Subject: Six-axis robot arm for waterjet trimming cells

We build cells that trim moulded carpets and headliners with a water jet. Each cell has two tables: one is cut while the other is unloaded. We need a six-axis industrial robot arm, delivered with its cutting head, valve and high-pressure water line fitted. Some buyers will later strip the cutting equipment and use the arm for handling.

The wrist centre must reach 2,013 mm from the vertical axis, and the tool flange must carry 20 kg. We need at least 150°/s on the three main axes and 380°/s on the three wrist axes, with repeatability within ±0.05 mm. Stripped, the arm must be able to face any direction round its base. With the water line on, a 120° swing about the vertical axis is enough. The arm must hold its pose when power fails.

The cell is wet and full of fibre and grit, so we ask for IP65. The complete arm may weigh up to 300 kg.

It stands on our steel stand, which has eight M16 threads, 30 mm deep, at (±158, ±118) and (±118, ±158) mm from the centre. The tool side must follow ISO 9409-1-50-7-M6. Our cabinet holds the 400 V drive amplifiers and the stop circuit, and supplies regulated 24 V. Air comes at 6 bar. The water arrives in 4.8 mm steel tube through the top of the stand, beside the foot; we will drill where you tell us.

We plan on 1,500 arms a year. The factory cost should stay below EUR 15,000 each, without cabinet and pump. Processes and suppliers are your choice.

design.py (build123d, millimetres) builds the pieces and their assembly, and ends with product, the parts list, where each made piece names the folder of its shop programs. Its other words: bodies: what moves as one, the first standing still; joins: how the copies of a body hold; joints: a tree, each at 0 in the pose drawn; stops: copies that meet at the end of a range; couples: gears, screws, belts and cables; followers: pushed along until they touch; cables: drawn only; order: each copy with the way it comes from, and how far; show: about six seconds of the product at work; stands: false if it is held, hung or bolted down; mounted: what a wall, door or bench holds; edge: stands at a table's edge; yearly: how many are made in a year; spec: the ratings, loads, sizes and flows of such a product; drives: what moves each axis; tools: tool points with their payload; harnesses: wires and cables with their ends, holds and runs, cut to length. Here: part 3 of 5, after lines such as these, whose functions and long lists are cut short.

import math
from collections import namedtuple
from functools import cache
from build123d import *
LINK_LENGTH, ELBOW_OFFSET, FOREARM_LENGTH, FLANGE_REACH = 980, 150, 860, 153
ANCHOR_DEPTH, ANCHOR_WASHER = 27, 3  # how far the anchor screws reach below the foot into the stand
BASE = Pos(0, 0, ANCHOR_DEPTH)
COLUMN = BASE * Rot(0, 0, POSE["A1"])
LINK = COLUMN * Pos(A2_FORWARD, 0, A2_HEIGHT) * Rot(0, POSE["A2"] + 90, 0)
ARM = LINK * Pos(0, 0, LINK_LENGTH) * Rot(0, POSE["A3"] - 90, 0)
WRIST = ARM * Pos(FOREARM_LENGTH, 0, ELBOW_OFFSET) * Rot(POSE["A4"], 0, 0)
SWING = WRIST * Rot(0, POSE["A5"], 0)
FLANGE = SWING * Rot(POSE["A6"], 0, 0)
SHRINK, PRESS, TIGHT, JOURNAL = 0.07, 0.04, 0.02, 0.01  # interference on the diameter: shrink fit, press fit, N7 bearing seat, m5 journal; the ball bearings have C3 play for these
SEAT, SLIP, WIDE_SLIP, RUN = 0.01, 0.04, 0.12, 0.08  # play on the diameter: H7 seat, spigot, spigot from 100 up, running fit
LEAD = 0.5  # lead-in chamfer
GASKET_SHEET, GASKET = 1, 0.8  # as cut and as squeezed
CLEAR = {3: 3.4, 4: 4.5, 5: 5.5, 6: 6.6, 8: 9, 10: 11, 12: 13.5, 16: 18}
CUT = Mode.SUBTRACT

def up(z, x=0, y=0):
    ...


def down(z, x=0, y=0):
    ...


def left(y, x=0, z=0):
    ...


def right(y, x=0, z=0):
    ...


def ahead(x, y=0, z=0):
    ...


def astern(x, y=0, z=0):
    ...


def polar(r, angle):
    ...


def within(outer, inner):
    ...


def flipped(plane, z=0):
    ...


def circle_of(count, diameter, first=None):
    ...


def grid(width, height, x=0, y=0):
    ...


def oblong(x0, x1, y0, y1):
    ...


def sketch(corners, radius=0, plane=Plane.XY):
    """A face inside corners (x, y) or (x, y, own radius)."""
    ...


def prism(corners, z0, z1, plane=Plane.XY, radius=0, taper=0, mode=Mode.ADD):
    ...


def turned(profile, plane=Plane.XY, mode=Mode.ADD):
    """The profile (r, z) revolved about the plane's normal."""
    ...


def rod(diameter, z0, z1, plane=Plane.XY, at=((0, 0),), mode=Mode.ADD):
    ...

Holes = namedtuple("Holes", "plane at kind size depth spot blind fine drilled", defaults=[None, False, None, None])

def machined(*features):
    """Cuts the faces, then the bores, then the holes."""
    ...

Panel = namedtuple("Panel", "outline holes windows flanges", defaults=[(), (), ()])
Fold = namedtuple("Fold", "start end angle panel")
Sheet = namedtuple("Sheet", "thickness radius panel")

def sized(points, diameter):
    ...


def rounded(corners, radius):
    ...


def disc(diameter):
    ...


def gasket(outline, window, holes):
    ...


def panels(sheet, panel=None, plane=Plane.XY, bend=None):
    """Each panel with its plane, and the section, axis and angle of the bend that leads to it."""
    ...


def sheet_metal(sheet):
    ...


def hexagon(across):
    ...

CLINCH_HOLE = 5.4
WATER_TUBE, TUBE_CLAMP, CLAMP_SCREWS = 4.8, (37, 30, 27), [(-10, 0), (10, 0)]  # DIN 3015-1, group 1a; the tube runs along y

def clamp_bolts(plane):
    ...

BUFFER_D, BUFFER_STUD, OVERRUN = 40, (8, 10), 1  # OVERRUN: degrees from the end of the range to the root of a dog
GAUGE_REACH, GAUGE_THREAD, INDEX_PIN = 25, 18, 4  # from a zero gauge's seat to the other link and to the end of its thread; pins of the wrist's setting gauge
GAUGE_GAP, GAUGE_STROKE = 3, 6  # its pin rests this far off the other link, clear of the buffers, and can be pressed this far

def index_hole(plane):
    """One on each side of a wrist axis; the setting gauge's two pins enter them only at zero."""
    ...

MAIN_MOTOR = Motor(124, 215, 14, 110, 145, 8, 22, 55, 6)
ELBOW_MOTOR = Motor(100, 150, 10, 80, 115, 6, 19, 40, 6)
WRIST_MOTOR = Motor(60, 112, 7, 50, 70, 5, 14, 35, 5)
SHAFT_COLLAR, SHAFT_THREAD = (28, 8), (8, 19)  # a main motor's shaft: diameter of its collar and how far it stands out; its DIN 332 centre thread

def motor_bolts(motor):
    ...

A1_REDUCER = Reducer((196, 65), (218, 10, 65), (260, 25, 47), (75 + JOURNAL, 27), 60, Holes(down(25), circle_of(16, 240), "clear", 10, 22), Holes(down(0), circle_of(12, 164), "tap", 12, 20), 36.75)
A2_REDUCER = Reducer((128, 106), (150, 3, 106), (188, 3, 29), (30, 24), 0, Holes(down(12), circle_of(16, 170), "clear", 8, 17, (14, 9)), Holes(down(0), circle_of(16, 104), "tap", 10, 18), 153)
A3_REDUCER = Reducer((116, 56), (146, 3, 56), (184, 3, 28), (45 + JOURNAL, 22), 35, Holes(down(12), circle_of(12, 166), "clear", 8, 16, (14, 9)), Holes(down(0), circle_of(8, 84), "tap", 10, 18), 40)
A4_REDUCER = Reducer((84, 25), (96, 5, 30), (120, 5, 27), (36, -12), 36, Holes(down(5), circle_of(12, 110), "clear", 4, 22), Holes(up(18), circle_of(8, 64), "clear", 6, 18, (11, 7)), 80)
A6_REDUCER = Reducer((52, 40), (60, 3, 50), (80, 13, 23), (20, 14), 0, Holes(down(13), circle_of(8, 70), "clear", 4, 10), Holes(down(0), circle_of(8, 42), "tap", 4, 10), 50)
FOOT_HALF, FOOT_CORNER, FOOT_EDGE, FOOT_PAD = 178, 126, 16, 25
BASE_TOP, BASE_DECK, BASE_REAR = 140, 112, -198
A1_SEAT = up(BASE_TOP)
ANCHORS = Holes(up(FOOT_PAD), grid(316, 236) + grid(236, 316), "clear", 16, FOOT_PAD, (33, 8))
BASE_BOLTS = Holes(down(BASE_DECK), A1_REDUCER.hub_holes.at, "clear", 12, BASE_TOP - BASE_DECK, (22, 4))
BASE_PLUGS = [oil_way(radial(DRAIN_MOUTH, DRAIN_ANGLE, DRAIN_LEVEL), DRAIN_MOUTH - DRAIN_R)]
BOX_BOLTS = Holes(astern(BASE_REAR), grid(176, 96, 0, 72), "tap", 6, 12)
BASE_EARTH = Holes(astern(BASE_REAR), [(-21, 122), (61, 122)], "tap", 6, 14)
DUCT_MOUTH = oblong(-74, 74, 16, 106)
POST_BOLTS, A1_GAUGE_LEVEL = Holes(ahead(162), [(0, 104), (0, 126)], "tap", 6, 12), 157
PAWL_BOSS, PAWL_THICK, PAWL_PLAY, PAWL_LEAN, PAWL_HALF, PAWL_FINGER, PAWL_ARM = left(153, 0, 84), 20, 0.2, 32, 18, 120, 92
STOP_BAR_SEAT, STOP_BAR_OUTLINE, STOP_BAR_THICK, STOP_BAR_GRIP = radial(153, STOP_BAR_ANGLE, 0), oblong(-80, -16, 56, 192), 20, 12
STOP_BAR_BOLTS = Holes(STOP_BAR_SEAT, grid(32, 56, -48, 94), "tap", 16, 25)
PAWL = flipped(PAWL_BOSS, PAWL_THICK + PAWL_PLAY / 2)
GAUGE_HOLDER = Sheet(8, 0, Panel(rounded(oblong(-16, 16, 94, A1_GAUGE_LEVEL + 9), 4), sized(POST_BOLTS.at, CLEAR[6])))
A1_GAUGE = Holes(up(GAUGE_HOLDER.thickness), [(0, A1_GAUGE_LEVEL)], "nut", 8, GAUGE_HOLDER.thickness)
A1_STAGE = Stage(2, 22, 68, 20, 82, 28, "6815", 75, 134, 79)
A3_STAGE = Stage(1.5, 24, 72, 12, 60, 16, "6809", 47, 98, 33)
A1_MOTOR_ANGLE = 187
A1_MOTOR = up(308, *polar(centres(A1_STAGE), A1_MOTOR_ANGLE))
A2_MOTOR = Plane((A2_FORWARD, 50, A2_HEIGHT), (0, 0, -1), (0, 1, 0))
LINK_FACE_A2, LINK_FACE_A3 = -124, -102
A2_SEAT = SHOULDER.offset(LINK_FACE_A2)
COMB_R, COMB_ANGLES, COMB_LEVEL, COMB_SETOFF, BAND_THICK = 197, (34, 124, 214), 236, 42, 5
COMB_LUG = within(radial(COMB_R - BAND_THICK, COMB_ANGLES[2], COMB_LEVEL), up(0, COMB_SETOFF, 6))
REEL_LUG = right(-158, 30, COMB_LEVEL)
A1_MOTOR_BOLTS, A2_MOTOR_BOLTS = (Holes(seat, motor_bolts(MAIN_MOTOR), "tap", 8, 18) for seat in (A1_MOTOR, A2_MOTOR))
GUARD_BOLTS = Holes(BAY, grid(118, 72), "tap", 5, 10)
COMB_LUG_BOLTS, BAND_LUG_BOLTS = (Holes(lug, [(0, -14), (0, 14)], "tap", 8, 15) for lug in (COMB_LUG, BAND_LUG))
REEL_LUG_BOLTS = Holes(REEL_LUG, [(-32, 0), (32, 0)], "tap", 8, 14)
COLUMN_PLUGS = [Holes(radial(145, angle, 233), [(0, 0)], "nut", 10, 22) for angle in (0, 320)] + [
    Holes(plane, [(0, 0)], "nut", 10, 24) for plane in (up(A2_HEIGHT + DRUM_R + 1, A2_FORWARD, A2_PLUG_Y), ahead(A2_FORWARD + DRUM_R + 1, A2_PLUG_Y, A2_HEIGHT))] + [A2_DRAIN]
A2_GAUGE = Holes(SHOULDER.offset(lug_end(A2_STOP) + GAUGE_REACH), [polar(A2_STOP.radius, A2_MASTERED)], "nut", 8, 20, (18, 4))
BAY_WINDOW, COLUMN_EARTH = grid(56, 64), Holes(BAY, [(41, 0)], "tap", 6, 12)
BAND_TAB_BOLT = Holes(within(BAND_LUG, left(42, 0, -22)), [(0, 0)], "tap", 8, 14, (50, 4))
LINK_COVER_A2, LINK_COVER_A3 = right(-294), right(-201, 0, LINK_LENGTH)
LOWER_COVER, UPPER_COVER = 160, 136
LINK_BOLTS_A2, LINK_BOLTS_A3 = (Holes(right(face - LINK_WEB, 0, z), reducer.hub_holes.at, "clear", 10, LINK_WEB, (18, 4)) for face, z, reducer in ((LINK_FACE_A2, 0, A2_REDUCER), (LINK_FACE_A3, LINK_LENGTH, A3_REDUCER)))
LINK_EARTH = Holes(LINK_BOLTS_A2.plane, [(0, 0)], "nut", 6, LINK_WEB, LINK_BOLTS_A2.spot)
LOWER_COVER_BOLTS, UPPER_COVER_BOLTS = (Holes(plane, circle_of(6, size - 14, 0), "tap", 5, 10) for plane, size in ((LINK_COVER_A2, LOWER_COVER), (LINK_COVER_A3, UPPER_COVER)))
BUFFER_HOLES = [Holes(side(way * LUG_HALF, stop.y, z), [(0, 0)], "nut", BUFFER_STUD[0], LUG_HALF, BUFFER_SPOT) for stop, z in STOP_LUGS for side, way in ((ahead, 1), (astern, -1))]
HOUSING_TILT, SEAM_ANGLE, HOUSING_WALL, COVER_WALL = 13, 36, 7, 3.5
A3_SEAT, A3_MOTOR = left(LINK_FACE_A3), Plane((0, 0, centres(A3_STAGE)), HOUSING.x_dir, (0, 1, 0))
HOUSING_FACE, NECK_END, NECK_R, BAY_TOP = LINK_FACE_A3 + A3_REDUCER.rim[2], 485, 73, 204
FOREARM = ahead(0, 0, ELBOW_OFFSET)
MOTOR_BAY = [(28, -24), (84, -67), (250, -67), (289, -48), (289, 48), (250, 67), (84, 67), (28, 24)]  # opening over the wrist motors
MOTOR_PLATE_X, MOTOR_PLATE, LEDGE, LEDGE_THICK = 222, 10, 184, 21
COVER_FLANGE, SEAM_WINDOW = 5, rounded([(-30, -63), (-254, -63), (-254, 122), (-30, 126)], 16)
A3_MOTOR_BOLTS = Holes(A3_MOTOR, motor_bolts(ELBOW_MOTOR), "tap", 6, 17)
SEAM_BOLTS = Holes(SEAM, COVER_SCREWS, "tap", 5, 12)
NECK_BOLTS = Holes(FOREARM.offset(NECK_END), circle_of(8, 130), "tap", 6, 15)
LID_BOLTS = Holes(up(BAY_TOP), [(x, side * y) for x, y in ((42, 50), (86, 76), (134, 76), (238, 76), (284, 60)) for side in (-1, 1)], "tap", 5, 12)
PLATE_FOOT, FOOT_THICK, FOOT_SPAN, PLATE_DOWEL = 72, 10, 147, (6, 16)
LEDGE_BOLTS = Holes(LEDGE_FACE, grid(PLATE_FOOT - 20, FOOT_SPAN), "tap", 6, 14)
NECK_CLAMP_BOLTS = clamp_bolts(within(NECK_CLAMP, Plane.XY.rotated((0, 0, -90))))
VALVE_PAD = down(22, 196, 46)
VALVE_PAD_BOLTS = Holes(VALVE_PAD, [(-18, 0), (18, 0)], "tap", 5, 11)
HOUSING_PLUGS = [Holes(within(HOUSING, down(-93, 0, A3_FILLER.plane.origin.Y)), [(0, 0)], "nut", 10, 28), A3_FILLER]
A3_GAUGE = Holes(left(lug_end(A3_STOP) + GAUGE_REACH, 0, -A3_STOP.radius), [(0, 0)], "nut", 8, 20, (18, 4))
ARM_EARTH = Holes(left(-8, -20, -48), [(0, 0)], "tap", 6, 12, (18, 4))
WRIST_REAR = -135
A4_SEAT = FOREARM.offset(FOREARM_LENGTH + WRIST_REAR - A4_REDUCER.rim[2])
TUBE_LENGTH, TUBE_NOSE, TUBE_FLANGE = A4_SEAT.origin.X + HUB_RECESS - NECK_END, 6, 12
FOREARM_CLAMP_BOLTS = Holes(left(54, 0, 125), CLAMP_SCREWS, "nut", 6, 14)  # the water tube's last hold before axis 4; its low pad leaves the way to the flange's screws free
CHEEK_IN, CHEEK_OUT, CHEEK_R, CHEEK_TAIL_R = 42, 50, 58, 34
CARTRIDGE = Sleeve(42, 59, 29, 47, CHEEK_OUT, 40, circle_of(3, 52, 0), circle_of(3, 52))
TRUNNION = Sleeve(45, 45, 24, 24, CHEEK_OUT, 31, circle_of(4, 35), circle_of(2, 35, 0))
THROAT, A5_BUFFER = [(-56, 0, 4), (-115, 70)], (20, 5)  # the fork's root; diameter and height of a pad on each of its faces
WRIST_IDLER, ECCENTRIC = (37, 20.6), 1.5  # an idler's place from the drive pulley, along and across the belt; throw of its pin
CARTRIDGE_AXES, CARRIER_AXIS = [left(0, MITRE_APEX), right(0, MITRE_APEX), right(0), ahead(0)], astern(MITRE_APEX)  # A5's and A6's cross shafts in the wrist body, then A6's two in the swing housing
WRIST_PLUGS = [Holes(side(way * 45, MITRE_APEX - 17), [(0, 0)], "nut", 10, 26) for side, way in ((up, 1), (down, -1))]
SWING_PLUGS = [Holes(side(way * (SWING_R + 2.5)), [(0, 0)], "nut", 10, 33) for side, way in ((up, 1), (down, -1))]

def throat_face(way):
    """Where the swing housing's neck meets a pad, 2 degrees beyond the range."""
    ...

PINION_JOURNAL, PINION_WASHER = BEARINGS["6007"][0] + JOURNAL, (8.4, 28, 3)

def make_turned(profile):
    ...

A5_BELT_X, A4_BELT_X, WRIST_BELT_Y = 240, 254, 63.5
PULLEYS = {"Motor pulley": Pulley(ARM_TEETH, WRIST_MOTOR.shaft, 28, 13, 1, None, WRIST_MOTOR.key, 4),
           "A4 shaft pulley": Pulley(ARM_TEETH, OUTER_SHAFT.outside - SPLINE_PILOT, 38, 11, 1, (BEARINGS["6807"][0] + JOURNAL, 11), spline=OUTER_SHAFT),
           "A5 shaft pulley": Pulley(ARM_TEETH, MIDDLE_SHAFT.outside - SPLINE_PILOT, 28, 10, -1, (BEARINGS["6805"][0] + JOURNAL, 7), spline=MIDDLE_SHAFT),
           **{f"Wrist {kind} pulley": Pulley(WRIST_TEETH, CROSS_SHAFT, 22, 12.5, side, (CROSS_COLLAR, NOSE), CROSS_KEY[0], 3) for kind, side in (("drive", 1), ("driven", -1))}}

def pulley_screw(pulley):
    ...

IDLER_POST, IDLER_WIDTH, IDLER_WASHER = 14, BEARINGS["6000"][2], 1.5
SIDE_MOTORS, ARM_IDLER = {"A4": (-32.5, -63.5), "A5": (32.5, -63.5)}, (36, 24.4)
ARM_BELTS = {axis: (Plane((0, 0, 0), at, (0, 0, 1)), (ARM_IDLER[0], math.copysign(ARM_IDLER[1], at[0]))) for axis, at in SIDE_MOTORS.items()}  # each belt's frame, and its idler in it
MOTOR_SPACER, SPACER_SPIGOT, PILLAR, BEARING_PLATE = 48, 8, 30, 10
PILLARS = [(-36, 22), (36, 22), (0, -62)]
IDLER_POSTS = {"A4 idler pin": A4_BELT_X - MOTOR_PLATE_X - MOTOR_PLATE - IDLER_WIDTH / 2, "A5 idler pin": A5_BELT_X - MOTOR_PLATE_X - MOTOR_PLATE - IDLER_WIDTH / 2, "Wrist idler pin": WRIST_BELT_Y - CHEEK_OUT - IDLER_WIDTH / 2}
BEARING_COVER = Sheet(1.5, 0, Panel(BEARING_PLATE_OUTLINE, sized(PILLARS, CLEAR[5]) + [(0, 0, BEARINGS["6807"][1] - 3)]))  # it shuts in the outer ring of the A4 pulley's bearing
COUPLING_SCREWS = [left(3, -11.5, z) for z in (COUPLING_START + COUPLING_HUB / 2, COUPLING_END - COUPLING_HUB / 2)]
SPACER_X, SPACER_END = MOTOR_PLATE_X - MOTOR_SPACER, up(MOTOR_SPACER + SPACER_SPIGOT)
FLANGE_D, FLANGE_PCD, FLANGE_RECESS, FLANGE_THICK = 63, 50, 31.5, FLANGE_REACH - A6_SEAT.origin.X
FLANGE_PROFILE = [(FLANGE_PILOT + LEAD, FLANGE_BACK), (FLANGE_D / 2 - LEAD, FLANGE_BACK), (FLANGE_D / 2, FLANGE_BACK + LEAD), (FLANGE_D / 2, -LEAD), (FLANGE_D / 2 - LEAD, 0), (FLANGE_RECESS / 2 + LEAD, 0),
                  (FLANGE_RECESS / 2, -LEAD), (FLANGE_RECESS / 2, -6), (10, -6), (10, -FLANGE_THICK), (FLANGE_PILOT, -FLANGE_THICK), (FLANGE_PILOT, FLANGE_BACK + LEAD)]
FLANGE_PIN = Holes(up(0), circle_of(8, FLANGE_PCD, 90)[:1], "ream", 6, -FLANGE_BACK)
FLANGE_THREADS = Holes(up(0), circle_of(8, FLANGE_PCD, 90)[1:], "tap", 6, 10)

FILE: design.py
FLANGE_HOLES = Holes(up(-6), A6_REDUCER.hub_holes.at, "clear", 4, FLANGE_THICK - 6, (7.5, 6))
FLANGE_INDEX = index_hole(right(-FLANGE_D / 2, 0, -15.5))


def make_tool_flange():
    with BuildPart() as flange:
        turned(FLANGE_PROFILE)
        machined(FLANGE_PIN, FLANGE_THREADS, FLANGE_HOLES, FLANGE_INDEX)
    return flange.part


# ---------------------------------------------------------------- connector box, boards and connectors
BOX = astern(BASE_REAR - GASKET, 0, 96)
BOX_SHEET, BOX_WIDTH, BOX_HEIGHT, BOX_DEPTHS, LID_THICK = 2, 236, 180, (82, 61), 3  # sizes between the bends
BOX_LEAN = math.degrees(math.atan((BOX_DEPTHS[0] - BOX_DEPTHS[1]) / BOX_HEIGHT))
BOX_RIM = Plane(BOX.location * Pos(0, 0, 2 * BOX_SHEET + sum(BOX_DEPTHS) / 2) * Rot(-BOX_LEAN, 0, 0))
BOX_LID = BOX_RIM.offset(GASKET)
LID_SCREW_IN, LID_SCREW_PITCH = 9, 150
BOX_LID_SCREWS = grid(BOX_WIDTH - 2 * LID_SCREW_IN, LID_SCREW_PITCH)
MOTOR_SOCKET, DATA_SOCKET, AIR_UNION, EARTH_STUD = (0, 14), (-62, 8), (66, 16), (-36, -52)
MOTOR_SOCKET_SCREWS = grid(32, 83)  # heavy-duty housing, size 10B
SOCKET_NUTS, LUG = [(x + MOTOR_SOCKET[0], y + MOTOR_SOCKET[1]) for x, y in MOTOR_SOCKET_SCREWS], 1.2  # LUG: thickness of a ring terminal
STANDOFF, BOARD_THICK = 12, 1.6
Board = namedtuple("Board", "size at holes")
RESOLVER_BOARD, MEMORY_BOARD = Board((64, 140), (-68, 0), grid(54, 130)), Board((44, 26), (62, 62), [(-17, 0), (17, 0)])
BOARD_POSTS = [(board.at[0] + x, board.at[1] + y) for board in (RESOLVER_BOARD, MEMORY_BOARD) for x, y in board.holes]


def box_wall(length, first, second):
    """It reaches past its bend at both ends, to meet its neighbours corner to corner."""
    past = BOX_SHEET - 0.2
    rise = (first - second) * past / length
    return Panel([(0, -past), (first + rise, -past), (second - rise, length + past), (0, length + past)])


# The corners are welded shut, and a frame is welded into the mouth as the seat of the lid's gasket.
BOX_BACK = grid(BOX_WIDTH, BOX_HEIGHT)
BOX_WALLS = [box_wall(BOX_WIDTH, BOX_DEPTHS[0], BOX_DEPTHS[0]), box_wall(BOX_HEIGHT, *BOX_DEPTHS), box_wall(BOX_WIDTH, BOX_DEPTHS[1] - 0.5, BOX_DEPTHS[1] - 0.5), box_wall(BOX_HEIGHT, *BOX_DEPTHS[::-1])]
CONNECTOR_BOX = Sheet(BOX_SHEET, BOX_SHEET, Panel(
    BOX_BACK, sized([(x, y - BOX.origin.Z) for x, y in BOX_BOLTS.at + BASE_EARTH.at], CLEAR[6]) + sized(BOARD_POSTS, 4.2), windows=[rounded(oblong(-30, 66, -68, 6), 14)],
    flanges=[Fold(BOX_BACK[k], BOX_BACK[(k + 1) % 4], 90, wall) for k, wall in enumerate(BOX_WALLS)]))
BOX_MOUTH, LID_OUTLINE = rounded(grid(BOX_WIDTH - 32, BOX_HEIGHT - 14), 4), rounded(grid(BOX_WIDTH + 8, BOX_HEIGHT + 8), 3)
BOX_FRAME = Sheet(LID_THICK, 0, Panel(grid(BOX_WIDTH + 3.9, BOX_HEIGHT + 4.5), sized(BOX_LID_SCREWS, CLINCH_HOLE), [BOX_MOUTH]))
LID_GASKET = gasket(LID_OUTLINE, BOX_MOUTH, Holes(BOX_LID, BOX_LID_SCREWS, "clear", 4, LID_THICK))
CONTACT_WASHER = (6.4, 12, GASKET)
BOX_GASKET = Sheet(GASKET_SHEET, 0, Panel(rounded(oblong(-97, 97, 7, 134), 10), sized(BOX_BOLTS.at, CLEAR[6]) + sized(BASE_EARTH.at, CONTACT_WASHER[1]), [rounded(DUCT_MOUTH, 14)]))
CONNECTOR_LID = Sheet(LID_THICK, 0, Panel(
    LID_OUTLINE, sized(BOX_LID_SCREWS, CLEAR[4]) + sized([DATA_SOCKET, AIR_UNION], 16.3) + sized([EARTH_STUD], CLEAR[8]) + sized(SOCKET_NUTS, CLINCH_HOLE),
    [rounded(grid(35, 65, *MOTOR_SOCKET), 2)]))


def make_connector_box():
    return sheet_metal(CONNECTOR_BOX)


def make_connector_lid():
    return sheet_metal(CONNECTOR_LID)


def make_box_frame():
    return sheet_metal(BOX_FRAME)


def make_lid_gasket():
    return sheet_metal(LID_GASKET)


def make_box_gasket():
    return sheet_metal(BOX_GASKET)


# The earth bar's screws clamp metal only: a toothed washer under the head, the bar, a toothed washer that bites into the box, the box, and a contact washer that lies in the gasket,
# between the bare faces of box and base. The wires enter the bar's underside
TOOTHED_WASHERS = {6: (6.4, 11, 0.7), 8: (8.4, 15, 0.8)}  # DIN 6798 A
EARTH_BAR, EARTH_WAYS, EARTH_PITCH = (96, 12, 10), 11, 6.4
EARTH_SPAN = BASE_EARTH.at[1][0] - BASE_EARTH.at[0][0]
EARTH_BAR_SEAT = within(BASE_EARTH.plane, up(GASKET + BOX_SHEET + TOOTHED_WASHERS[6][2], BASE_EARTH.at[0][0] + EARTH_SPAN / 2, BASE_EARTH.at[0][1]))


def make_earth_bar():
    length, width, height = EARTH_BAR
    with BuildPart() as bar:
        prism(grid(length, width), 0, height)
        rod(CLEAR[6], 0, height, at=[(-EARTH_SPAN / 2, 0), (EARTH_SPAN / 2, 0)], mode=CUT)
        rod(5.5, height, height + 3, at=[((k - (EARTH_WAYS - 1) / 2) * EARTH_PITCH, 0) for k in range(EARTH_WAYS)])
    return bar.part


def make_board(board):
    with BuildPart() as bare:
        prism(grid(*board.size), 0, BOARD_THICK)
        rod(3.2, 0, BOARD_THICK, at=board.holes, mode=CUT)
    return bare.part


SOCKET_BACK, SOCKET_HEIGHT, HOOD_END, BULKHEAD_BACK, BULKHEAD_HEIGHT = -16, 18, 94, -14, 20


def make_motor_socket():
    with BuildPart() as socket:
        prism(grid(43, 93), 0, 4, radius=4)
        prism(grid(43, 73), 0, SOCKET_HEIGHT, radius=5)
        prism(grid(34, 64), SOCKET_BACK, 0, radius=2)
        prism(grid(34, 64), 6, SOCKET_HEIGHT, radius=2, mode=CUT)
        rod(CLEAR[4], 0, 4, at=MOTOR_SOCKET_SCREWS, mode=CUT)
        for side in (ahead(21.5), astern(-21.5)):  # locking levers
            for way in (-1, 1):
                prism([(way * 12, 6), (way * 26, 6), (way * 36, 22), (way * 30, 32), (way * 16, 30)], 0, 3, side, 3)
    return socket.part


def make_motor_plug():
    with BuildPart() as hood:
        prism(grid(34, 64), 6, SOCKET_HEIGHT, radius=2)
        loft([sketch(grid(w, h), 5, up(z)) for z, w, h in ((SOCKET_HEIGHT, 43, 73), (58, 41, 68), (68, 38, 48))], ruled=True)
        prism(hexagon(33), 68, 75)
        turned([(0, 75), (15, 75), (15, 90), (13, HOOD_END), (0, HOOD_END)])
        prism(hexagon(33), 80, 88)
    return hood.part


@cache
def make_bulkhead(mouth, passage):
    """A data socket or an air union with an M16 x 1.5 neck."""
    with BuildPart() as bulkhead:
        turned([(0, BULKHEAD_BACK), (8, BULKHEAD_BACK), (8, 0), (10, 0), (10, BULKHEAD_HEIGHT), (0, BULKHEAD_HEIGHT)])
        prism(hexagon(22), 0, 5)
        rod(mouth, BULKHEAD_HEIGHT - 9, BULKHEAD_HEIGHT, mode=CUT)
        if passage:
            rod(passage, BULKHEAD_BACK, BULKHEAD_HEIGHT, mode=CUT)
    return bulkhead.part


@cache
def make_nut(size, across, height, insert=0):
    with BuildPart() as nut:
        prism(hexagon(across), 0, height)
        if insert:
            turned([(0, height), (0.47 * across, height), (0.4 * across, height + insert), (0, height + insert)])
        rod(size, 0, height + insert, mode=CUT)
    return nut.part


@cache
def make_zero_gauge():
    with BuildPart() as gauge:
        turned([(0, GAUGE_GAP - GAUGE_REACH), (2, GAUGE_GAP - GAUGE_REACH, 1.9), (2, -GAUGE_THREAD), (4, -GAUGE_THREAD), (4, 0), (6, 0), (6, 14, 1), (0, 14)])  # the pin is sprung back until a dial gauge presses it
        prism(hexagon(14), 0, 6)
    return gauge.part


@cache
def make_buffer(height):
    size, length = BUFFER_STUD
    return make_turned([(0, -length), (size / 2, -length), (size / 2, 0), (BUFFER_D / 2, 0), (BUFFER_D / 2 - 1, height, 3), (0, height)])


@cache
def make_buffer_pad():
    return make_turned([(0, 0), (A5_BUFFER[0] / 2, 0), (A5_BUFFER[0] / 2, A5_BUFFER[1], 1), (0, A5_BUFFER[1])])


# ---------------------------------------------------------------- guard and covers of sheet
GUARD_SHEET, GUARD_HEIGHT, GUARD_WALL, GUARD_FACE, GUARD_SLANT, GUARD_ROOT, GUARD_FOOT = 1.5, 108, 62, 43, 50, 53, 15
GUARD_SLOPE = (GUARD_WALL + 3 * GUARD_SHEET * polar(1, GUARD_SLANT)[0]) / polar(1, GUARD_SLANT)[1]
GUARD_TOE = GUARD_ROOT - GUARD_FACE - polar(GUARD_SLOPE, GUARD_SLANT)[0] - 3 * GUARD_SHEET * (1 + polar(1, GUARD_SLANT)[1])


def strip(length, width, angle=0, following=None, **features):
    """A plain panel, and the panel that follows it across a bend."""
    return Panel(oblong(0, length, 0, width), flanges=[Fold((length, 0), (length, width), angle, following)] if following else [], **features)

CABLE_GUARD = Sheet(GUARD_SHEET, GUARD_SHEET, Panel(
    oblong(GUARD_ROOT, GUARD_ROOT + GUARD_FOOT, -GUARD_HEIGHT / 2, GUARD_HEIGHT / 2), sized(GUARD_BOLTS.at[1:3], CLEAR[5]),
    flanges=[Fold((GUARD_ROOT, GUARD_HEIGHT / 2), (GUARD_ROOT, -GUARD_HEIGHT / 2), 90, strip(GUARD_WALL, GUARD_HEIGHT, -90, strip(GUARD_FACE, GUARD_HEIGHT, -GUARD_SLANT, strip(GUARD_SLOPE, GUARD_HEIGHT, GUARD_SLANT, strip(
        GUARD_FOOT, GUARD_HEIGHT, holes=sized([(GUARD_TOE + x, GUARD_HEIGHT / 2 + y) for x, y in GUARD_BOLTS.at[1:3]], 6))))))]))
COVER_SHEET, LINK_PORT, BAY_PORT = 3, 60, 48  # the plugs pass the ports before the split grommets go in
GROMMET_BORE, BAY_GROMMET_BORE = 17, 11.5  # they close on the harness's jackets
BAY_PAD, EARTH_WAY = rounded(grid(136, 104), 12), sized(COLUMN_EARTH.at, 14.5)
GLAND_PLATE = Sheet(2, 0, Panel([*BAY_PAD[:2], (68, 52, 12), (50, 104, 8), (-50, 104, 8), (-68, 52, 12)], sized(GUARD_BOLTS.at, CLEAR[5]) + EARTH_WAY + [(0, 0, BAY_PORT)]))
GLAND_GASKET = Sheet(GASKET_SHEET, 0, Panel(BAY_PAD, sized(GUARD_BOLTS.at, CLEAR[5]) + EARTH_WAY, [rounded(BAY_WINDOW, 14)]))
LOWER_LINK_GASKET, UPPER_LINK_GASKET = (gasket(disc(size), disc(size - 30), bolts) for size, bolts in ((LOWER_COVER, LOWER_COVER_BOLTS), (UPPER_COVER, UPPER_COVER_BOLTS)))
LOWER_LINK_COVER = Sheet(COVER_SHEET, 0, Panel(disc(LOWER_COVER), sized(LOWER_COVER_BOLTS.at, CLEAR[5]) + [(0, 0, LINK_PORT)]))
UPPER_LINK_COVER = Sheet(COVER_SHEET, 0, Panel(disc(UPPER_COVER), sized(UPPER_COVER_BOLTS.at, CLEAR[5])))
BAY_LID_HALF = [(14, 42), (70, 85), (246, 85), (302, 59)]
MOTOR_BAY_LID = Sheet(COVER_SHEET, 0, Panel(rounded([(x, -y) for x, y in BAY_LID_HALF] + BAY_LID_HALF[::-1], 8), sized(LID_BOLTS.at, CLEAR[5])))
BAY_GASKET = gasket(MOTOR_BAY_LID.panel.outline, rounded(MOTOR_BAY, 10), LID_BOLTS)


def make_cable_guard():
    return sheet_metal(CABLE_GUARD)


def make_gland_plate():
    return sheet_metal(GLAND_PLATE)


def make_gland_gasket():
    return sheet_metal(GLAND_GASKET)


def make_lower_link_gasket():
    return sheet_metal(LOWER_LINK_GASKET)


def make_upper_link_gasket():
    return sheet_metal(UPPER_LINK_GASKET)


def make_lower_link_cover():
    return sheet_metal(LOWER_LINK_COVER)


def make_upper_link_cover():
    return sheet_metal(UPPER_LINK_COVER)


def make_motor_bay_lid():
    return sheet_metal(MOTOR_BAY_LID)


def make_bay_gasket():
    return sheet_metal(BAY_GASKET)


def make_grommet(cable, hole, wall):
    bore, seat = cable / 2, hole / 2
    return make_turned([(bore, -3, 3), (seat + 3, -3), (seat + 3, 0), (seat, 0), (seat, wall), (seat + 3, wall), (seat + 3, wall + 3), (bore, wall + 3, 3)])


VALVE_CABLE, GLAND_HEIGHT = 3.5, 22


def make_gland():
    with BuildPart() as gland:
        turned([(0, -8), (6, -8), (6, 5.5), (8.4, 5.5), (8.4, 16), (6, GLAND_HEIGHT), (0, GLAND_HEIGHT)])
        prism(circle_of(6, 17.3, 0), 0, 3.5)
        rod(7, -8, 8, mode=CUT)
        rod(VALVE_CABLE, 8, GLAND_HEIGHT, mode=CUT)
    return gland.part


# The harness crosses axis 2 in a wide bent tube, which stands on the reel bracket and ends on the axis. A grommet grips and seals the bundle in the tube's mouth; beyond it the bundle
# fills a third of the bore and twists freely as far as its tie in the link arm. The cover's seal turns on the tube
GUIDE_D, GUIDE_BORE, GUIDE_BEND, GUIDE_LEG, GUIDE_END, GUIDE_LEAN = 32, 29, 48, 185, 96, 26
CLIP_HEIGHT, CLIP_THREAD, GUIDE_CLIPS, GUIDE_PLUG, GUIDE_BUSH = 29, 11, (135, 170), 12, 26
GROMMET_RIB, BUSH_RIB = 1.3, 0.1


def make_cable_guide():
    section = Face(Wire.make_circle(GUIDE_D / 2), [Wire.make_circle(GUIDE_BORE / 2)])
    with BuildPart() as guide:
        extrude(up(GUIDE_BEND) * section, GUIDE_END - GUIDE_BEND)
        revolve(up(GUIDE_BEND) * section, Axis((GUIDE_BEND, 0, GUIDE_BEND), (0, -1, 0)), 90)
        extrude(ahead(GUIDE_BEND) * section, GUIDE_LEG - GUIDE_BEND)
    return guide.part


@cache
def make_guide_clip():
    with BuildPart() as clip:
        rod(GUIDE_D + 4, -9, 9, ahead(0, 0, CLIP_HEIGHT))
        prism(grid(18, GUIDE_D + 26), CLIP_HEIGHT - 2.5, CLIP_HEIGHT + 2.5, radius=4)
        prism(hexagon(13), 0, CLIP_HEIGHT)
        rod(GUIDE_D, -10, 10, ahead(0, 0, CLIP_HEIGHT), mode=CUT)
        rod(6, 0, CLIP_THREAD, mode=CUT)
    return clip.part


def make_guide_plug(passage, rib):
    """The grommet in the guide's mouth, or the bush that rounds its other end. The bore squeezes its rib flat."""
    bore, seat = passage / 2, GUIDE_BORE / 2
    return make_turned([(bore, -3, 2.5), (GUIDE_D / 2, -3), (GUIDE_D / 2, 0), (seat, 0), (seat, 3), (seat + rib, 4), (seat + rib, 6), (seat, 8), (seat, GUIDE_PLUG - LEAD), (seat - LEAD, GUIDE_PLUG), (bore, GUIDE_PLUG, 0.8)])


def make_guide_seal():
    lip, seat, wall = GUIDE_D / 2 - 0.2, LINK_PORT / 2, COVER_SHEET
    return make_turned([(lip, -1), (lip, -2.5), (lip + 5, 0), (seat - 3, 0), (seat - 3, -3), (seat + 3, -3), (seat + 3, 0), (seat, 0), (seat, wall), (seat + 3, wall), (seat + 3, wall + 2), (seat - 3, wall + 2), (seat - 3, 1.5), (lip + 5, 1.5)])


# ---------------------------------------------------------------- waterjet equipment
COMB_LENGTH, COMB_HEIGHT, COMB_THICK, COMB_POST, COMB_HOOK = 148, 74, 15, 18, 30
COMB_TOP = COMB_HEIGHT / 2
COMB_OUTLINE = [(0, -COMB_TOP), (COMB_LENGTH, -COMB_TOP, 6), (COMB_LENGTH, COMB_TOP + COMB_HOOK, 4), (COMB_LENGTH - 28, COMB_TOP + COMB_HOOK, 3), (COMB_LENGTH - 28, COMB_TOP + COMB_HOOK - 12, 2), (COMB_LENGTH - COMB_POST, COMB_TOP + COMB_HOOK - 14, 4),
                (COMB_LENGTH - COMB_POST, COMB_TOP - 4, 4), (COMB_POST, COMB_TOP - 4, 4), (COMB_POST, COMB_TOP + 6, 4), (0, COMB_TOP + 6)]
COMB_SLOT, SLOT_LEVELS = 11, (-22, -2, 18)  # the laser cuts no narrower slot in this plate
COMB_SLOTS = [rounded(oblong(COMB_POST + 2, COMB_LENGTH - COMB_POST, z - COMB_SLOT / 2, z + COMB_SLOT / 2), COMB_SLOT / 2) for z in SLOT_LEVELS]
COMB_BOLTS = Holes(astern(0, 0, COMB_THICK / 2), [(-28, 0), (12, 0)], "tap", 6, 15)
BAND_FACET = 2 * (COMB_R - 2 * BAND_THICK) * math.tan(math.radians(22.5))


def band_wing(way):
    return strip(BAND_FACET / 2 + 16, COMB_HEIGHT, holes=sized([(BAND_FACET / 2, COMB_TOP - way * u) for u, _ in COMB_BOLTS.at], CLEAR[6]))


BAND_MIDDLE, BAND_TAB = grid(BAND_FACET, COMB_HEIGHT), 50
COMB_BAND = Sheet(BAND_THICK, BAND_THICK, Panel(BAND_MIDDLE, sized(BAND_LUG_BOLTS.at, CLEAR[8]), flanges=[
    Fold((BAND_TAB / 2, COMB_TOP), (-BAND_TAB / 2, COMB_TOP), -90, strip(32, BAND_TAB, holes=[(17, BAND_TAB / 2, CLEAR[8])])),
    Fold(BAND_MIDDLE[1], BAND_MIDDLE[2], -45, band_wing(1)), Fold(BAND_MIDDLE[3], BAND_MIDDLE[0], -45, band_wing(-1))]))
COMB_PLATE = Sheet(BAND_THICK, 0, Panel(rounded(oblong(-COMB_SETOFF - 14, 22, -32, 34), 5), sized(COMB_LUG_BOLTS.at, CLEAR[8]) + sized([(-COMB_SETOFF, COMB_LEVEL - COMB_LUG.origin.Z - u) for u, _ in COMB_BOLTS.at], CLEAR[6])))


@cache
def make_comb():
    with BuildPart() as comb:
        prism(COMB_OUTLINE, 0, COMB_THICK)
        for slot in COMB_SLOTS:
            prism(slot, 0, COMB_THICK, mode=CUT)
        machined(COMB_BOLTS)
    return comb.part


def make_comb_band():
    return sheet_metal(COMB_BAND)


def make_comb_plate():
    return sheet_metal(COMB_PLATE)


REEL_D, REEL_WIDTH, REEL_CORE, REEL_HUB, REEL_FLOOR = 172, 52, 110, 22, 10
LOWER_REEL_AT, SHOULDER_AT, SPIRAL_CLAMP_AT = (175, -35), (225, -35), (187, 84)  # the reel and axis 2 on the bracket's back; the spiral's clamp under its shelf
REEL_SCREWS = circle_of(4, 82, 55)  # they take the coil's torque


def reel_holes(x, y):
    return [(x, y, CLEAR[12]), *[(x + u, y + v, CLEAR[6]) for u, v in REEL_SCREWS]]


TUBE_TIES = [(84, -52), (100, -16)]  # holes for the straps of the tube that feeds the coil
GUIDE_FOOT = Plane((*SHOULDER_AT, 0), (*polar(1, 180 - GUIDE_LEAN), 0), (0, 0, -1))
REEL_BACK = Panel([(0, 0), (20, 0), (85, -84, 20), (218, -84, 12), (218, 0, 10), (12, 145), (0, 145)],
                  [*reel_holes(*LOWER_REEL_AT), *sized([*TUBE_TIES, *[tuple(GUIDE_FOOT.from_local_coords((x, 0)))[:2] for x in GUIDE_CLIPS]], CLEAR[6])])
REEL_GUSSET = Panel([(0, 0), (18, 0, 4), (45, 95, 4), (0, 95)])
REEL_SHELF = Panel([(0, 0), (20, 0), (190, -45), (209, -45), (209, 100), (0, 100)], sized([(SPIRAL_CLAMP_AT[0] + x, SPIRAL_CLAMP_AT[1]) for x, _ in CLAMP_SCREWS], CLEAR[6]),
                   flanges=[Fold((115, 100), (20, 100), 90, REEL_GUSSET), Fold((209, -45), (209, 100), -90, REEL_BACK)])
REEL_BRACKET = Sheet(5, 5, Panel([(-50, -22, 6), (50, -22, 6), (50, 44), (-50, 44)], sized(REEL_LUG_BOLTS.at, CLEAR[8]), flanges=[Fold((50, 44), (-50, 44), 90, REEL_SHELF)]))
REEL_PLATE, SHELF_PLATE = (within(REEL_LUG, next(plane for panel, plane, _ in panels(REEL_BRACKET) if panel is wanted)) for wanted in (REEL_BACK, REEL_SHELF))
GUIDE, SPIRAL_CLAMP = within(REEL_PLATE, GUIDE_FOOT.offset(CLIP_HEIGHT)), within(SHELF_PLATE, up(REEL_BRACKET.thickness, *SPIRAL_CLAMP_AT))

ARM_SHEET = (5, 7)  # thickness and bend radius of the light-alloy brackets that the arm carries
SPOOL_LEAN, SPOOL_AT, SPOOL_EDGE, SPOOL_PILLAR = 36.5, (-45, 5), -119, 40
# this one stands on the link arm, and the arm carries the coil's free end round
SPOOL_PLATE = within(LINK_COVER_A3.offset(GASKET + COVER_SHEET + SPOOL_PILLAR), Plane.XY.rotated((0, 0, -SPOOL_LEAN)))
HOOD_EDGE, HOOD_ROOT = ((144, 14), (0, 100)), 62  # the hood's bend stops short of the gusset, which would meet the punch
HOOD_GUSSET = Panel([(0, 0), (16, 0, 3), (84, math.dist(*HOOD_EDGE), 3), (0, math.dist(*HOOD_EDGE))])
SPOOL_HOOD = Panel([(0, 0), (16, 0), (144, -80, 8), *HOOD_EDGE, (0, HOOD_ROOT)], windows=[rounded([(46, 6), (112, -35), (112, -2), (46, 38)], 5)], flanges=[Fold(*HOOD_EDGE, -90, HOOD_GUSSET)])
SPOOL_BRACKET = Sheet(*ARM_SHEET, Panel(
    [(SPOOL_EDGE, 170), (SPOOL_EDGE, 0, 60), (-70, -68, 40), (30, -82, 40), (82, -24, 30), (72, 62, 40), (-19, 160), (-19, 170)], [*reel_holes(*SPOOL_AT), *sized(circle_of(3, UPPER_COVER - 14, SPOOL_LEAN), CLEAR[5])],
    windows=[rounded([(-92, 146), (-86, 88), (6, 92), (-38, 146)], 8)], flanges=[Fold((-19, 170), (-19 - HOOD_ROOT, 170), -68, SPOOL_HOOD)]))
EQUIPMENT_PLATE = Sheet(*ARM_SHEET, Panel(
    [(-88, -86, 8), (204, -86, 8), (204, 86), (196, 96), (196, 170), (136, 170), (136, 110, 20), (100, 88, 20), (-54, 90, 14), (-76, 30, 40)], sized(LID_BOLTS.at[:6], CLEAR[5]),
    flanges=[Fold((196, 170), (136, 170), -90, Panel([(0, 0), (58, 0, 6), (108, 40, 6), (108, 60), (0, 60)]))]))
VALVE_SCREWS, VALVE_AT = [(-24, 0), (24, 0)], (74, 40)
VALVE_LEG = Panel([(0, 0), (120, 0, 8), (120, 80, 8), (0, 80)], sized([(VALVE_AT[0] + x, VALVE_AT[1] + y) for x, y in VALVE_SCREWS], CLEAR[4]))
VALVE_BRACKET = Sheet(*ARM_SHEET, Panel([(-40, -14, 5), (40, -14, 5), (40, 13), (-40, 13)], sized(VALVE_PAD_BOLTS.at, CLEAR[5]), flanges=[Fold((40, 13), (-40, 13), 90, VALVE_LEG)]))
VALVE = within(within(VALVE_PAD, list(panels(VALVE_BRACKET))[-1][1]), up(VALVE_BRACKET.thickness, *VALVE_AT))
VALVE_THICK, VALVE_INLET, VALVE_OUTLET, VALVE_SOCKET = 22, ahead(62, 11, 12), ahead(56, -10, 12), ahead(16, 35, 14)
VALVE_EXHAUST = ahead(26, -32, 11)
LOWER_REEL = REEL_PLATE.from_local_coords(LOWER_REEL_AT)


def make_flag():
    with BuildPart() as flag:
        prism([(14, 30), (14, 76), (0, 76), (-38, 67, 120), (-71, 69, 2), (-61, 21, 2), (-30, 15, 60), (0, 30)], 0, 1, up(SPOOL_BRACKET.thickness, SPOOL_EDGE))
    return flag.part


def make_reel_bracket():
    return sheet_metal(REEL_BRACKET)


def make_spool_bracket():
    return sheet_metal(SPOOL_BRACKET)


def make_equipment_plate():
    return sheet_metal(EQUIPMENT_PLATE)


def make_valve_bracket():
    return sheet_metal(VALVE_BRACKET)


@cache
def make_reel():
    rim, core, top = REEL_D / 2, REEL_CORE / 2, REEL_WIDTH
    with BuildPart() as reel:
        turned([(6.25, 0), (15, 0), (16, REEL_FLOOR - 4), (32, REEL_FLOOR - 4), (33, 0), (core - 6, 0), (core - 5, REEL_FLOOR - 4), (rim, REEL_FLOOR - 4, 1), (rim, REEL_FLOOR, 1), (core, REEL_FLOOR), (core, top - 4), (rim, top - 4, 1), (rim, top, 1), (core - 4, top),
                (core - 5, REEL_FLOOR), (15, REEL_FLOOR), (14, REEL_HUB), (6.25, REEL_HUB)])
        rod(CLEAR[6], 0, REEL_FLOOR, at=REEL_SCREWS, mode=CUT)
    return reel.part


@cache
def make_tube_coil():
    turns, r = 8, REEL_D / 2 - 6
    pitch = (REEL_WIDTH - 4 - REEL_FLOOR) / turns
    crest = [point for k in range(turns) for point in ((r - 2, REEL_FLOOR + k * pitch), (r + 0.8, REEL_FLOOR + (k + 0.5) * pitch, 2))]
    return make_turned([(REEL_CORE / 2, REEL_FLOOR), *crest, (r - 2, REEL_WIDTH - 4), (REEL_CORE / 2, REEL_WIDTH - 4)])


def make_valve():
    with BuildPart() as valve:
        prism(grid(64, 44), 0, VALVE_THICK, radius=3)
        prism(oblong(-14, 16, 22, 46), 0, 28, radius=4)  # solenoid
        prism(oblong(-6, 26, -42, -22), 2, 20, radius=3)
        for fitting, length in ((VALVE_INLET, 32), (VALVE_OUTLET, 108)):  # push-in fittings
            rod(13, -length, 0, fitting)
            rod(4, -30, 0, fitting, mode=CUT)
        rod(CLEAR[4], 0, VALVE_THICK, at=VALVE_SCREWS, mode=CUT)
        rod(10, -9, 0, VALVE_EXHAUST, mode=CUT)
    return valve.part


def make_silencer():
    with BuildPart() as silencer:
        turned([(0, -7), (5, -7), (5, 0), (5.5, 0), (5.5, 34), (7.5, 35), (7.5, 50, 3), (0, 50)])
        prism(hexagon(14), 0, 6)
    return silencer.part


COLLAR, COLLAR_WIDTH, COLLAR_ACROSS, COLLAR_EAR = ahead(WRIST_REAR - 21), 20, 144, (81, 10)
COLLAR_SCREW = ahead(COLLAR_EAR[1], COLLAR_EAR[0], COLLAR_WIDTH / 2)
COLLAR_HOLE = Holes(COLLAR_SCREW, [(0, 0)], "clear", 5, 2 * COLLAR_EAR[1])


def collar_outline():
    with BuildSketch() as outline:
        add(sketch(circle_of(8, COLLAR_ACROSS / math.cos(math.radians(22.5))), 14))
        add(sketch(grid(2 * COLLAR_EAR[1], 24, 0, COLLAR_EAR[0] - 4), 2))
        Circle(A4_REDUCER.rim[0] / 2 + 0.05, mode=CUT)
        Rectangle(4, COLLAR_ACROSS, align=(Align.CENTER, Align.MIN), mode=CUT)
    return outline.face()


def make_wrist_collar():
    with BuildPart() as collar:
        extrude(collar_outline(), COLLAR_WIDTH)
        machined(COLLAR_HOLE)
    return collar.part


JET_LEAN, JET_OUT, JET_DROP, HOLDER_THICK, HOLDER_FOOT, HOLDER_SPIGOT = 34, 82, 26, 18, 10, 4
JET_LEVEL = Plane(Pos(FLANGE_REACH, 0, 0) * Rot(0, -JET_LEAN, 0))
JET = within(JET_LEVEL, up(-JET_DROP, JET_OUT))
# The foot mates with ISO 9409-1-50-7-M6 by its spigot, a dowel and the six screws that the arm leaves free.
HOLDER_SCREWS, HOLDER_FACE, HOLDER_DOWEL = [at for at in FLANGE_THREADS.at if abs(at[0]) > 1], astern(FLANGE_REACH), (FLANGE_PIN.size, 12)
HOLDER_BOLTS, HOLDER_EYE = Holes(ahead(FLANGE_REACH + HOLDER_FOOT), HOLDER_SCREWS, "clear", 6, HOLDER_FOOT), Holes(JET.offset(HOLDER_THICK), [(0, 0)], "drill", 20.5, HOLDER_THICK)
HOLDER_PIN = Holes(HOLDER_FACE, FLANGE_PIN.at, "ream", HOLDER_DOWEL[0] - TIGHT, HOLDER_FOOT)
HOLDER_KEEL = (-6, -18), (44, -JET_DROP)  # the flat underside, where a clamp keeps the coil's spring load off the head's fitting
KEEL_START, KEEL_END = (Vector(x, 0, z) for x, z in HOLDER_KEEL)
HOLDER_CLAMP_BOLTS = clamp_bolts(within(JET_LEVEL, Plane(KEEL_START + (KEEL_END - KEEL_START).normalized() * 33, KEEL_END - KEEL_START, (KEEL_START - KEEL_END).cross(Vector(0, 1, 0)))))


@cache
def holder_skin(stock=0):
    top, face, r = HOLDER_THICK - JET_DROP, ahead(FLANGE_REACH), (FLANGE_RECESS - SLIP) / 2 + stock
    with BuildPart() as skin:
        prism([HOLDER_KEEL[0], (*HOLDER_KEEL[1], 40), (JET_OUT, -JET_DROP), (JET_OUT, top), (46, top, 30), (12, 10)], -12, 12, within(JET_LEVEL, right(0)))
        rod(44, 0, HOLDER_THICK, JET)
        rod(FLANGE_D, -stock, HOLDER_FOOT, face)
        turned([(0, -HOLDER_SPIGOT), (r - LEAD, -HOLDER_SPIGOT), (r, LEAD - HOLDER_SPIGOT), (r, 0), (0, 0)], face)
    return skin.part


def make_head_holder():
    with BuildPart() as holder:
        add(holder_skin())
        machined(HOLDER_BOLTS, HOLDER_EYE, HOLDER_PIN, HOLDER_CLAMP_BOLTS)
    return holder.part


@cache
def make_dowel(d, length):
    r, edge = d / 2, d / 10
    return make_turned([(0, 0), (r - edge, 0), (r, edge), (r, length - edge), (r - edge, length), (0, length)])


def make_cutting_head():
    return make_turned([(0, -16), (4, -16), (4, -26), (7, -26), (7, -16), (10, -16), (10, HOLDER_THICK), (21, HOLDER_THICK), (21, 44), (25, 46), (25, 60, 5), (0, 62)])


def make_nozzle_tube():
    return make_turned([(0, -126), (4.5, -124), (4.5, -106), (3, -104), (3, -30), (8, -30), (8, -26), (4, -26), (4, -17), (0, -17)])


# ---------------------------------------------------------------- places
FRAMES = {"base": BASE, "column": COLUMN, "link arm": LINK, "arm": ARM, "wrist": WRIST, "swing": SWING, "flange": FLANGE}


def on(body, plane, z=0, turn=0, at=(0, 0)):
    return FRAMES[body] * plane.location * Pos(*at, z) * Rot(0, 0, turn)


def over(body, holes, grip=0, plane=Plane.XY):
    """The places of screws whose heads bear grip above these holes."""
    return [on(body, within(plane, holes.plane), grip, at=point) for point in holes.at]


def side_motor(axis, x):
    y, z = SIDE_MOTORS[axis]
    return astern(x, y, ELBOW_OFFSET + z)


LINK_HUB_A2, LINK_HUB_A3 = left(LINK_FACE_A2), left(LINK_FACE_A3, 0, LINK_LENGTH)
CARRIER, TUBE = FOREARM.offset(MOTOR_PLATE_X), FOREARM.offset(NECK_END)
MOTORS = {"A1": (MAIN_MOTOR, on("column", A1_MOTOR)), "A2": (MAIN_MOTOR, on("column", A2_MOTOR)), "A3": (ELBOW_MOTOR, on("arm", A3_MOTOR)),
          "A4": (WRIST_MOTOR, on("arm", side_motor("A4", MOTOR_PLATE_X))), "A5": (WRIST_MOTOR, on("arm", side_motor("A5", MOTOR_PLATE_X))), "A6": (WRIST_MOTOR, on("arm", astern(SPACER_X, 0, ELBOW_OFFSET)))}
MAIN_MOTORS, WRIST_MOTORS = ([MOTORS[axis][1] for axis in axes] for axes in (("A1", "A2"), ("A4", "A5", "A6")))
A1_PINION_TURN, A3_PINION_TURN = A1_MOTOR_ANGLE + 180 / A1_STAGE.pinion, HOUSING_TILT + 180 / A3_STAGE.pinion
A1_PINION = on("column", A1_MOTOR, BASE_TOP + A1_STAGE.seat - 1 - A1_MOTOR.origin.Z, A1_PINION_TURN)
A3_PINION = on("arm", A3_MOTOR, LINK_FACE_A3 + A3_STAGE.seat - 1, A3_PINION_TURN)
MAIN_ROTORS = [MAIN_MOTORS[0] * Rot(0, 0, A1_PINION_TURN), MAIN_MOTORS[1]]
CARTRIDGE_BODIES, SLEEVES = ("wrist", "wrist", "swing", "swing"), (CARTRIDGE, CARTRIDGE, TRUNNION, CARTRIDGE)
CARTRIDGES, SHAFT_ENDS = [on(body, axis) for body, axis in zip(CARTRIDGE_BODIES, CARTRIDGE_AXES)], on("wrist", CARRIER_AXIS)
PLAIN_CARTRIDGES = [place for place, sleeve in zip(CARTRIDGES, SLEEVES) if sleeve is CARTRIDGE]
PULLEY_PLACES = {"Motor pulley": [on("arm", side_motor("A4", A4_BELT_X)), on("arm", side_motor("A5", A5_BELT_X))],
                 "A4 shaft pulley": [on("arm", FOREARM, A4_BELT_X)], "A5 shaft pulley": [on("arm", astern(A5_BELT_X, 0, ELBOW_OFFSET))],
                 "Wrist drive pulley": [place * Pos(0, 0, WRIST_BELT_Y) * Rot(180, 0, 0) for place in CARTRIDGES[:2]],
                 "Wrist driven pulley": [place * Pos(0, 0, WRIST_BELT_Y) * Rot(180, 0, 0) for place in (on("wrist", left(0)), CARTRIDGES[2])]}
# The foot of each idler's pin, and the top of its post
IDLERS = [on("arm", within(CARRIER, frame), MOTOR_PLATE, at=idler) for frame, idler in ARM_BELTS.values()] + [place * Pos(*WRIST_IDLER, CHEEK_OUT) for place in CARTRIDGES[:2]]
IDLER_SEATS = [place * Pos(0, 0, IDLER_POSTS[f"{kind} idler pin"]) for place, kind in zip(IDLERS, ("A4", "A5", "Wrist", "Wrist"))]
IDLER_NAMES = ["A4 idler", "A5 idler", "left idler", "right idler"]
IDLER_HEADS = [place * Pos(-ECCENTRIC, 0, IDLER_WIDTH + IDLER_WASHER) for place in IDLER_SEATS]
SQUEEZED = (GASKET - GASKET_SHEET) / 2
COMBS = [COLUMN * Rot(0, 0, angle) * right(COMB_THICK / 2, COMB_R, COMB_LEVEL).location for angle in COMB_ANGLES]
REELS = [on("column", REEL_PLATE, REEL_BRACKET.thickness, at=LOWER_REEL_AT), on("link arm", SPOOL_PLATE, SPOOL_BRACKET.thickness, at=SPOOL_AT)]
LID_FACE, GUARD_SEAT = BOX_LID.offset(LID_THICK), GASKET + GLAND_PLATE.thickness
SET_SCREW, EARTH_NUT, EARTH_SPACER, EARTH_WASHER = {3: 5, 4: 6, 6: 6}, 6.8, 5, TOOTHED_WASHERS[8][2]  # lengths
STUD_INSIDE, STUD_OUTSIDE = on("base", flipped(within(BOX_LID, up(0, *EARTH_STUD)))), on("base", LID_FACE, at=EARTH_STUD)
BAR_ENDS = [on("base", EARTH_BAR_SEAT, at=(way * EARTH_SPAN / 2, 0)) for way in (-1, 1)]
EARTH_POINTS = {"Link": over("link arm", LINK_EARTH)[0], "Column": over("column", COLUMN_EARTH)[0], "Arm": over("arm", ARM_EARTH)[0]}  # bare faces
GAUGES = over("base", A1_GAUGE, 0, POST_BOLTS.plane) + over("column", A2_GAUGE) + over("arm", A3_GAUGE)
BUFFERS, BUFFER_PADS = [over("link arm", holes)[0] for holes in BUFFER_HOLES], [on("wrist", throat_face(way)) for way in (1, -1)]
STOP_PAWL = on("base", PAWL, 0, -PAWL_LEAN)
OIL_PLUGS = [(body, on(body, hole.plane, -2)) for body, holes in (("column", COLUMN_PLUGS), ("arm", HOUSING_PLUGS), ("wrist", WRIST_PLUGS), ("swing", SWING_PLUGS), ("base", BASE_PLUGS)) for hole in holes]
TUBE_CLAMPS = [(body, on(body, plane)) for body, plane in (("column", SPIRAL_CLAMP), ("arm", NECK_CLAMP_BOLTS.plane), ("arm", within(TUBE, FOREARM_CLAMP_BOLTS.plane)), ("flange", HOLDER_CLAMP_BOLTS.plane))]
CLIP_FEET, GUIDE_MOUTH = [on("column", GUIDE, -CLIP_HEIGHT, at=(x, 0)) for x in GUIDE_CLIPS], within(GUIDE, astern(GUIDE_LEG))


def grub(place, hole, bore):
    return place * left(bore / 2 + SET_SCREW[hole.size], 0, hole.plane.origin.Z).location


def pulley_grubs(*names):
    return [grub(place, pulley_screw(PULLEYS[name]), PULLEYS[name].bore) for name in names for place in PULLEY_PLACES[name]]


def clamp_screws(*numbers):
    return [TUBE_CLAMPS[k - 1][1] * Pos(*point, TUBE_CLAMP[2]) for k in numbers for point in CLAMP_SCREWS]


def sleeve_screws(sleeve, *places):
    return [place * Pos(*point, sleeve.end) for place in places for point in sleeve.screws]


# ISO 4762 screws: body, size, length, places. Those at the reducers and the stop bar are class 12.9; all screws and set screws but the earth's go in with thread locker.
SCREWS = {
    "Anchor screw": ("base", 16, ANCHOR_WASHER + FOOT_PAD + ANCHOR_DEPTH, over("base", ANCHORS, ANCHOR_WASHER)),
    "A1 hub screw": ("base", 12, 45, over("base", BASE_BOLTS)),
    "Box screw": ("base", 6, 12, over("base", BOX_BOLTS, GASKET + BOX_SHEET)),
    "Board screw": ("base", 3, 6, [on("base", BOX, STANDOFF + BOARD_THICK, at=point) for point in BOARD_POSTS]),
    "Box lid screw": ("base", 4, 10, [on("base", LID_FACE, at=point) for point in BOX_LID_SCREWS]),
    "Socket screw": ("base", 4, 10, [on("base", LID_FACE, 4, at=MOTOR_SOCKET) * Pos(point) for point in MOTOR_SOCKET_SCREWS]),
    "Earth screw": ("base", 8, 25, [STUD_INSIDE * Pos(0, 0, EARTH_WASHER + LUG)]),
    "Base earth screw": ("base", 6, 25, [place * Pos(0, 0, EARTH_BAR[2] + TOOTHED_WASHERS[6][2]) for place in BAR_ENDS]),
    "Gauge holder screw": ("base", 6, 18, over("base", POST_BOLTS, GAUGE_HOLDER.thickness)),
    "Stop bar screw": ("base", 16, 35, over("base", STOP_BAR_BOLTS, STOP_BAR_GRIP)),
    "A1 case screw": ("column", 10, 40, over("column", A1_REDUCER.case_holes, 0, A1_SEAT)),
    "A2 case screw": ("column", 8, 30, over("column", A2_REDUCER.case_holes, 0, A2_SEAT)),
    "A1 motor screw": ("column", 8, 30, over("column", A1_MOTOR_BOLTS, MAIN_MOTOR.flange)),

    "Pinion screw": ("A1 rotor", SHAFT_THREAD[0], 50, [A1_PINION * down(-PINION_WASHER[2]).location]),
    "A2 motor screw": ("column", 8, 30, over("column", A2_MOTOR_BOLTS, MAIN_MOTOR.flange)),
    "Guard screw": ("column", 5, 12, over("column", GUARD_BOLTS, GUARD_SEAT + GUARD_SHEET)),
    "Column earth screw": ("column", 6, 16, over("column", COLUMN_EARTH, EARTH_SPACER + LUG)),
    "Band screw": ("column", 8, 16, over("column", BAND_LUG_BOLTS, BAND_THICK)),
    "Band tab screw": ("column", 8, 16, over("column", BAND_TAB_BOLT, BAND_THICK)),
    "Comb plate screw": ("column", 8, 16, over("column", COMB_LUG_BOLTS, BAND_THICK)),
    "Comb screw": ("column", 6, 18, [comb * COMB_BOLTS.plane.location * Pos(*point, BAND_THICK) for comb in COMBS for point in COMB_BOLTS.at]),
    "Reel bracket screw": ("column", 8, 16, over("column", REEL_LUG_BOLTS, REEL_BRACKET.thickness)),
    "Lower reel screw": ("column", 12, 45, [REELS[0] * Pos(0, 0, REEL_HUB)]),
    "Lower coil screw": ("column", 6, 25, [REELS[0] * Pos(*point, REEL_FLOOR) for point in REEL_SCREWS]),
    "Guide clip screw": ("column", 6, 14, [place * down(-REEL_BRACKET.thickness).location for place in CLIP_FEET]),
    "Spiral clamp screw": ("column", 6, 40, clamp_screws(1)),
    "A2 hub screw": ("link arm", 10, 35, over("link arm", LINK_BOLTS_A2)),
    "Link earth screw": ("link arm", 6, 16, over("link arm", LINK_EARTH, EARTH_SPACER + LUG)),
    "A3 hub screw": ("link arm", 10, 35, over("link arm", LINK_BOLTS_A3)),
    "Lower cover screw": ("link arm", 5, 12, over("link arm", LOWER_COVER_BOLTS, GASKET + COVER_SHEET)),
    "Upper cover screw": ("link arm", 5, 12, over("link arm", UPPER_COVER_BOLTS, GASKET + COVER_SHEET)[1::2]),
    "Spool bracket screw": ("link arm", 5, 12, over("link arm", UPPER_COVER_BOLTS, GASKET + COVER_SHEET + SPOOL_PILLAR + SPOOL_BRACKET.thickness)[::2]),
    "Upper reel screw": ("link arm", 12, 45, [REELS[1] * Pos(0, 0, REEL_HUB)]),
    "Upper coil screw": ("link arm", 6, 25, [REELS[1] * Pos(*point, REEL_FLOOR) for point in REEL_SCREWS]),
    "A3 case screw": ("arm", 8, 35, over("arm", A3_REDUCER.case_holes, 0, A3_SEAT)),
    "A3 motor screw": ("arm", 6, 25, over("arm", A3_MOTOR_BOLTS, ELBOW_MOTOR.flange)),
    "Arm earth screw": ("arm", 6, 16, over("arm", ARM_EARTH, EARTH_SPACER + LUG)),
    "Motor plate screw": ("arm", 6, 22, over("arm", LEDGE_BOLTS, FOOT_THICK)),
    "Side motor screw": ("arm", 5, 16, [place * Pos(*point, WRIST_MOTOR.flange) for place in WRIST_MOTORS[:2] for point in motor_bolts(WRIST_MOTOR)]),
    "A6 motor screw": ("arm", 5, 65, [WRIST_MOTORS[2] * Pos(*point, WRIST_MOTOR.flange) for point in motor_bolts(WRIST_MOTOR)]),
    "Coupling screw": ("A6 rotor", 4, 10, [on("arm", within(FOREARM, seat)) for seat in COUPLING_SCREWS]),
    "Bearing plate screw": ("arm", 5, 20, [on("arm", CARRIER, MOTOR_PLATE + PILLAR + BEARING_PLATE + BEARING_COVER.thickness, at=point) for point in PILLARS]),
    "A4 idler screw": ("arm", 4, 35, IDLER_HEADS[:1]),
    "A5 idler screw": ("arm", 4, 22, IDLER_HEADS[1:2]),
    "Tube screw": ("arm", 6, 25, over("arm", NECK_BOLTS, TUBE_FLANGE)),
    "A4 hub screw": ("arm", 6, 30, over("arm", A4_REDUCER.hub_holes, 0, A4_SEAT)),
    "Elbow cover screw": ("arm", 5, 16, over("arm", SEAM_BOLTS, GASKET + COVER_FLANGE)),
    "Bay lid screw": ("arm", 5, 12, over("arm", LID_BOLTS, GASKET + COVER_SHEET)[6:]),
    "Equipment plate screw": ("arm", 5, 16, over("arm", LID_BOLTS, GASKET + COVER_SHEET + EQUIPMENT_PLATE.thickness)[:6]),
    "Valve bracket screw": ("arm", 5, 14, over("arm", VALVE_PAD_BOLTS, VALVE_BRACKET.thickness)),
    "Valve screw": ("arm", 4, 35, [on("arm", VALVE, VALVE_THICK, at=point) for point in VALVE_SCREWS]),
    "Arm clamp screw": ("arm", 6, 40, clamp_screws(2, 3)),
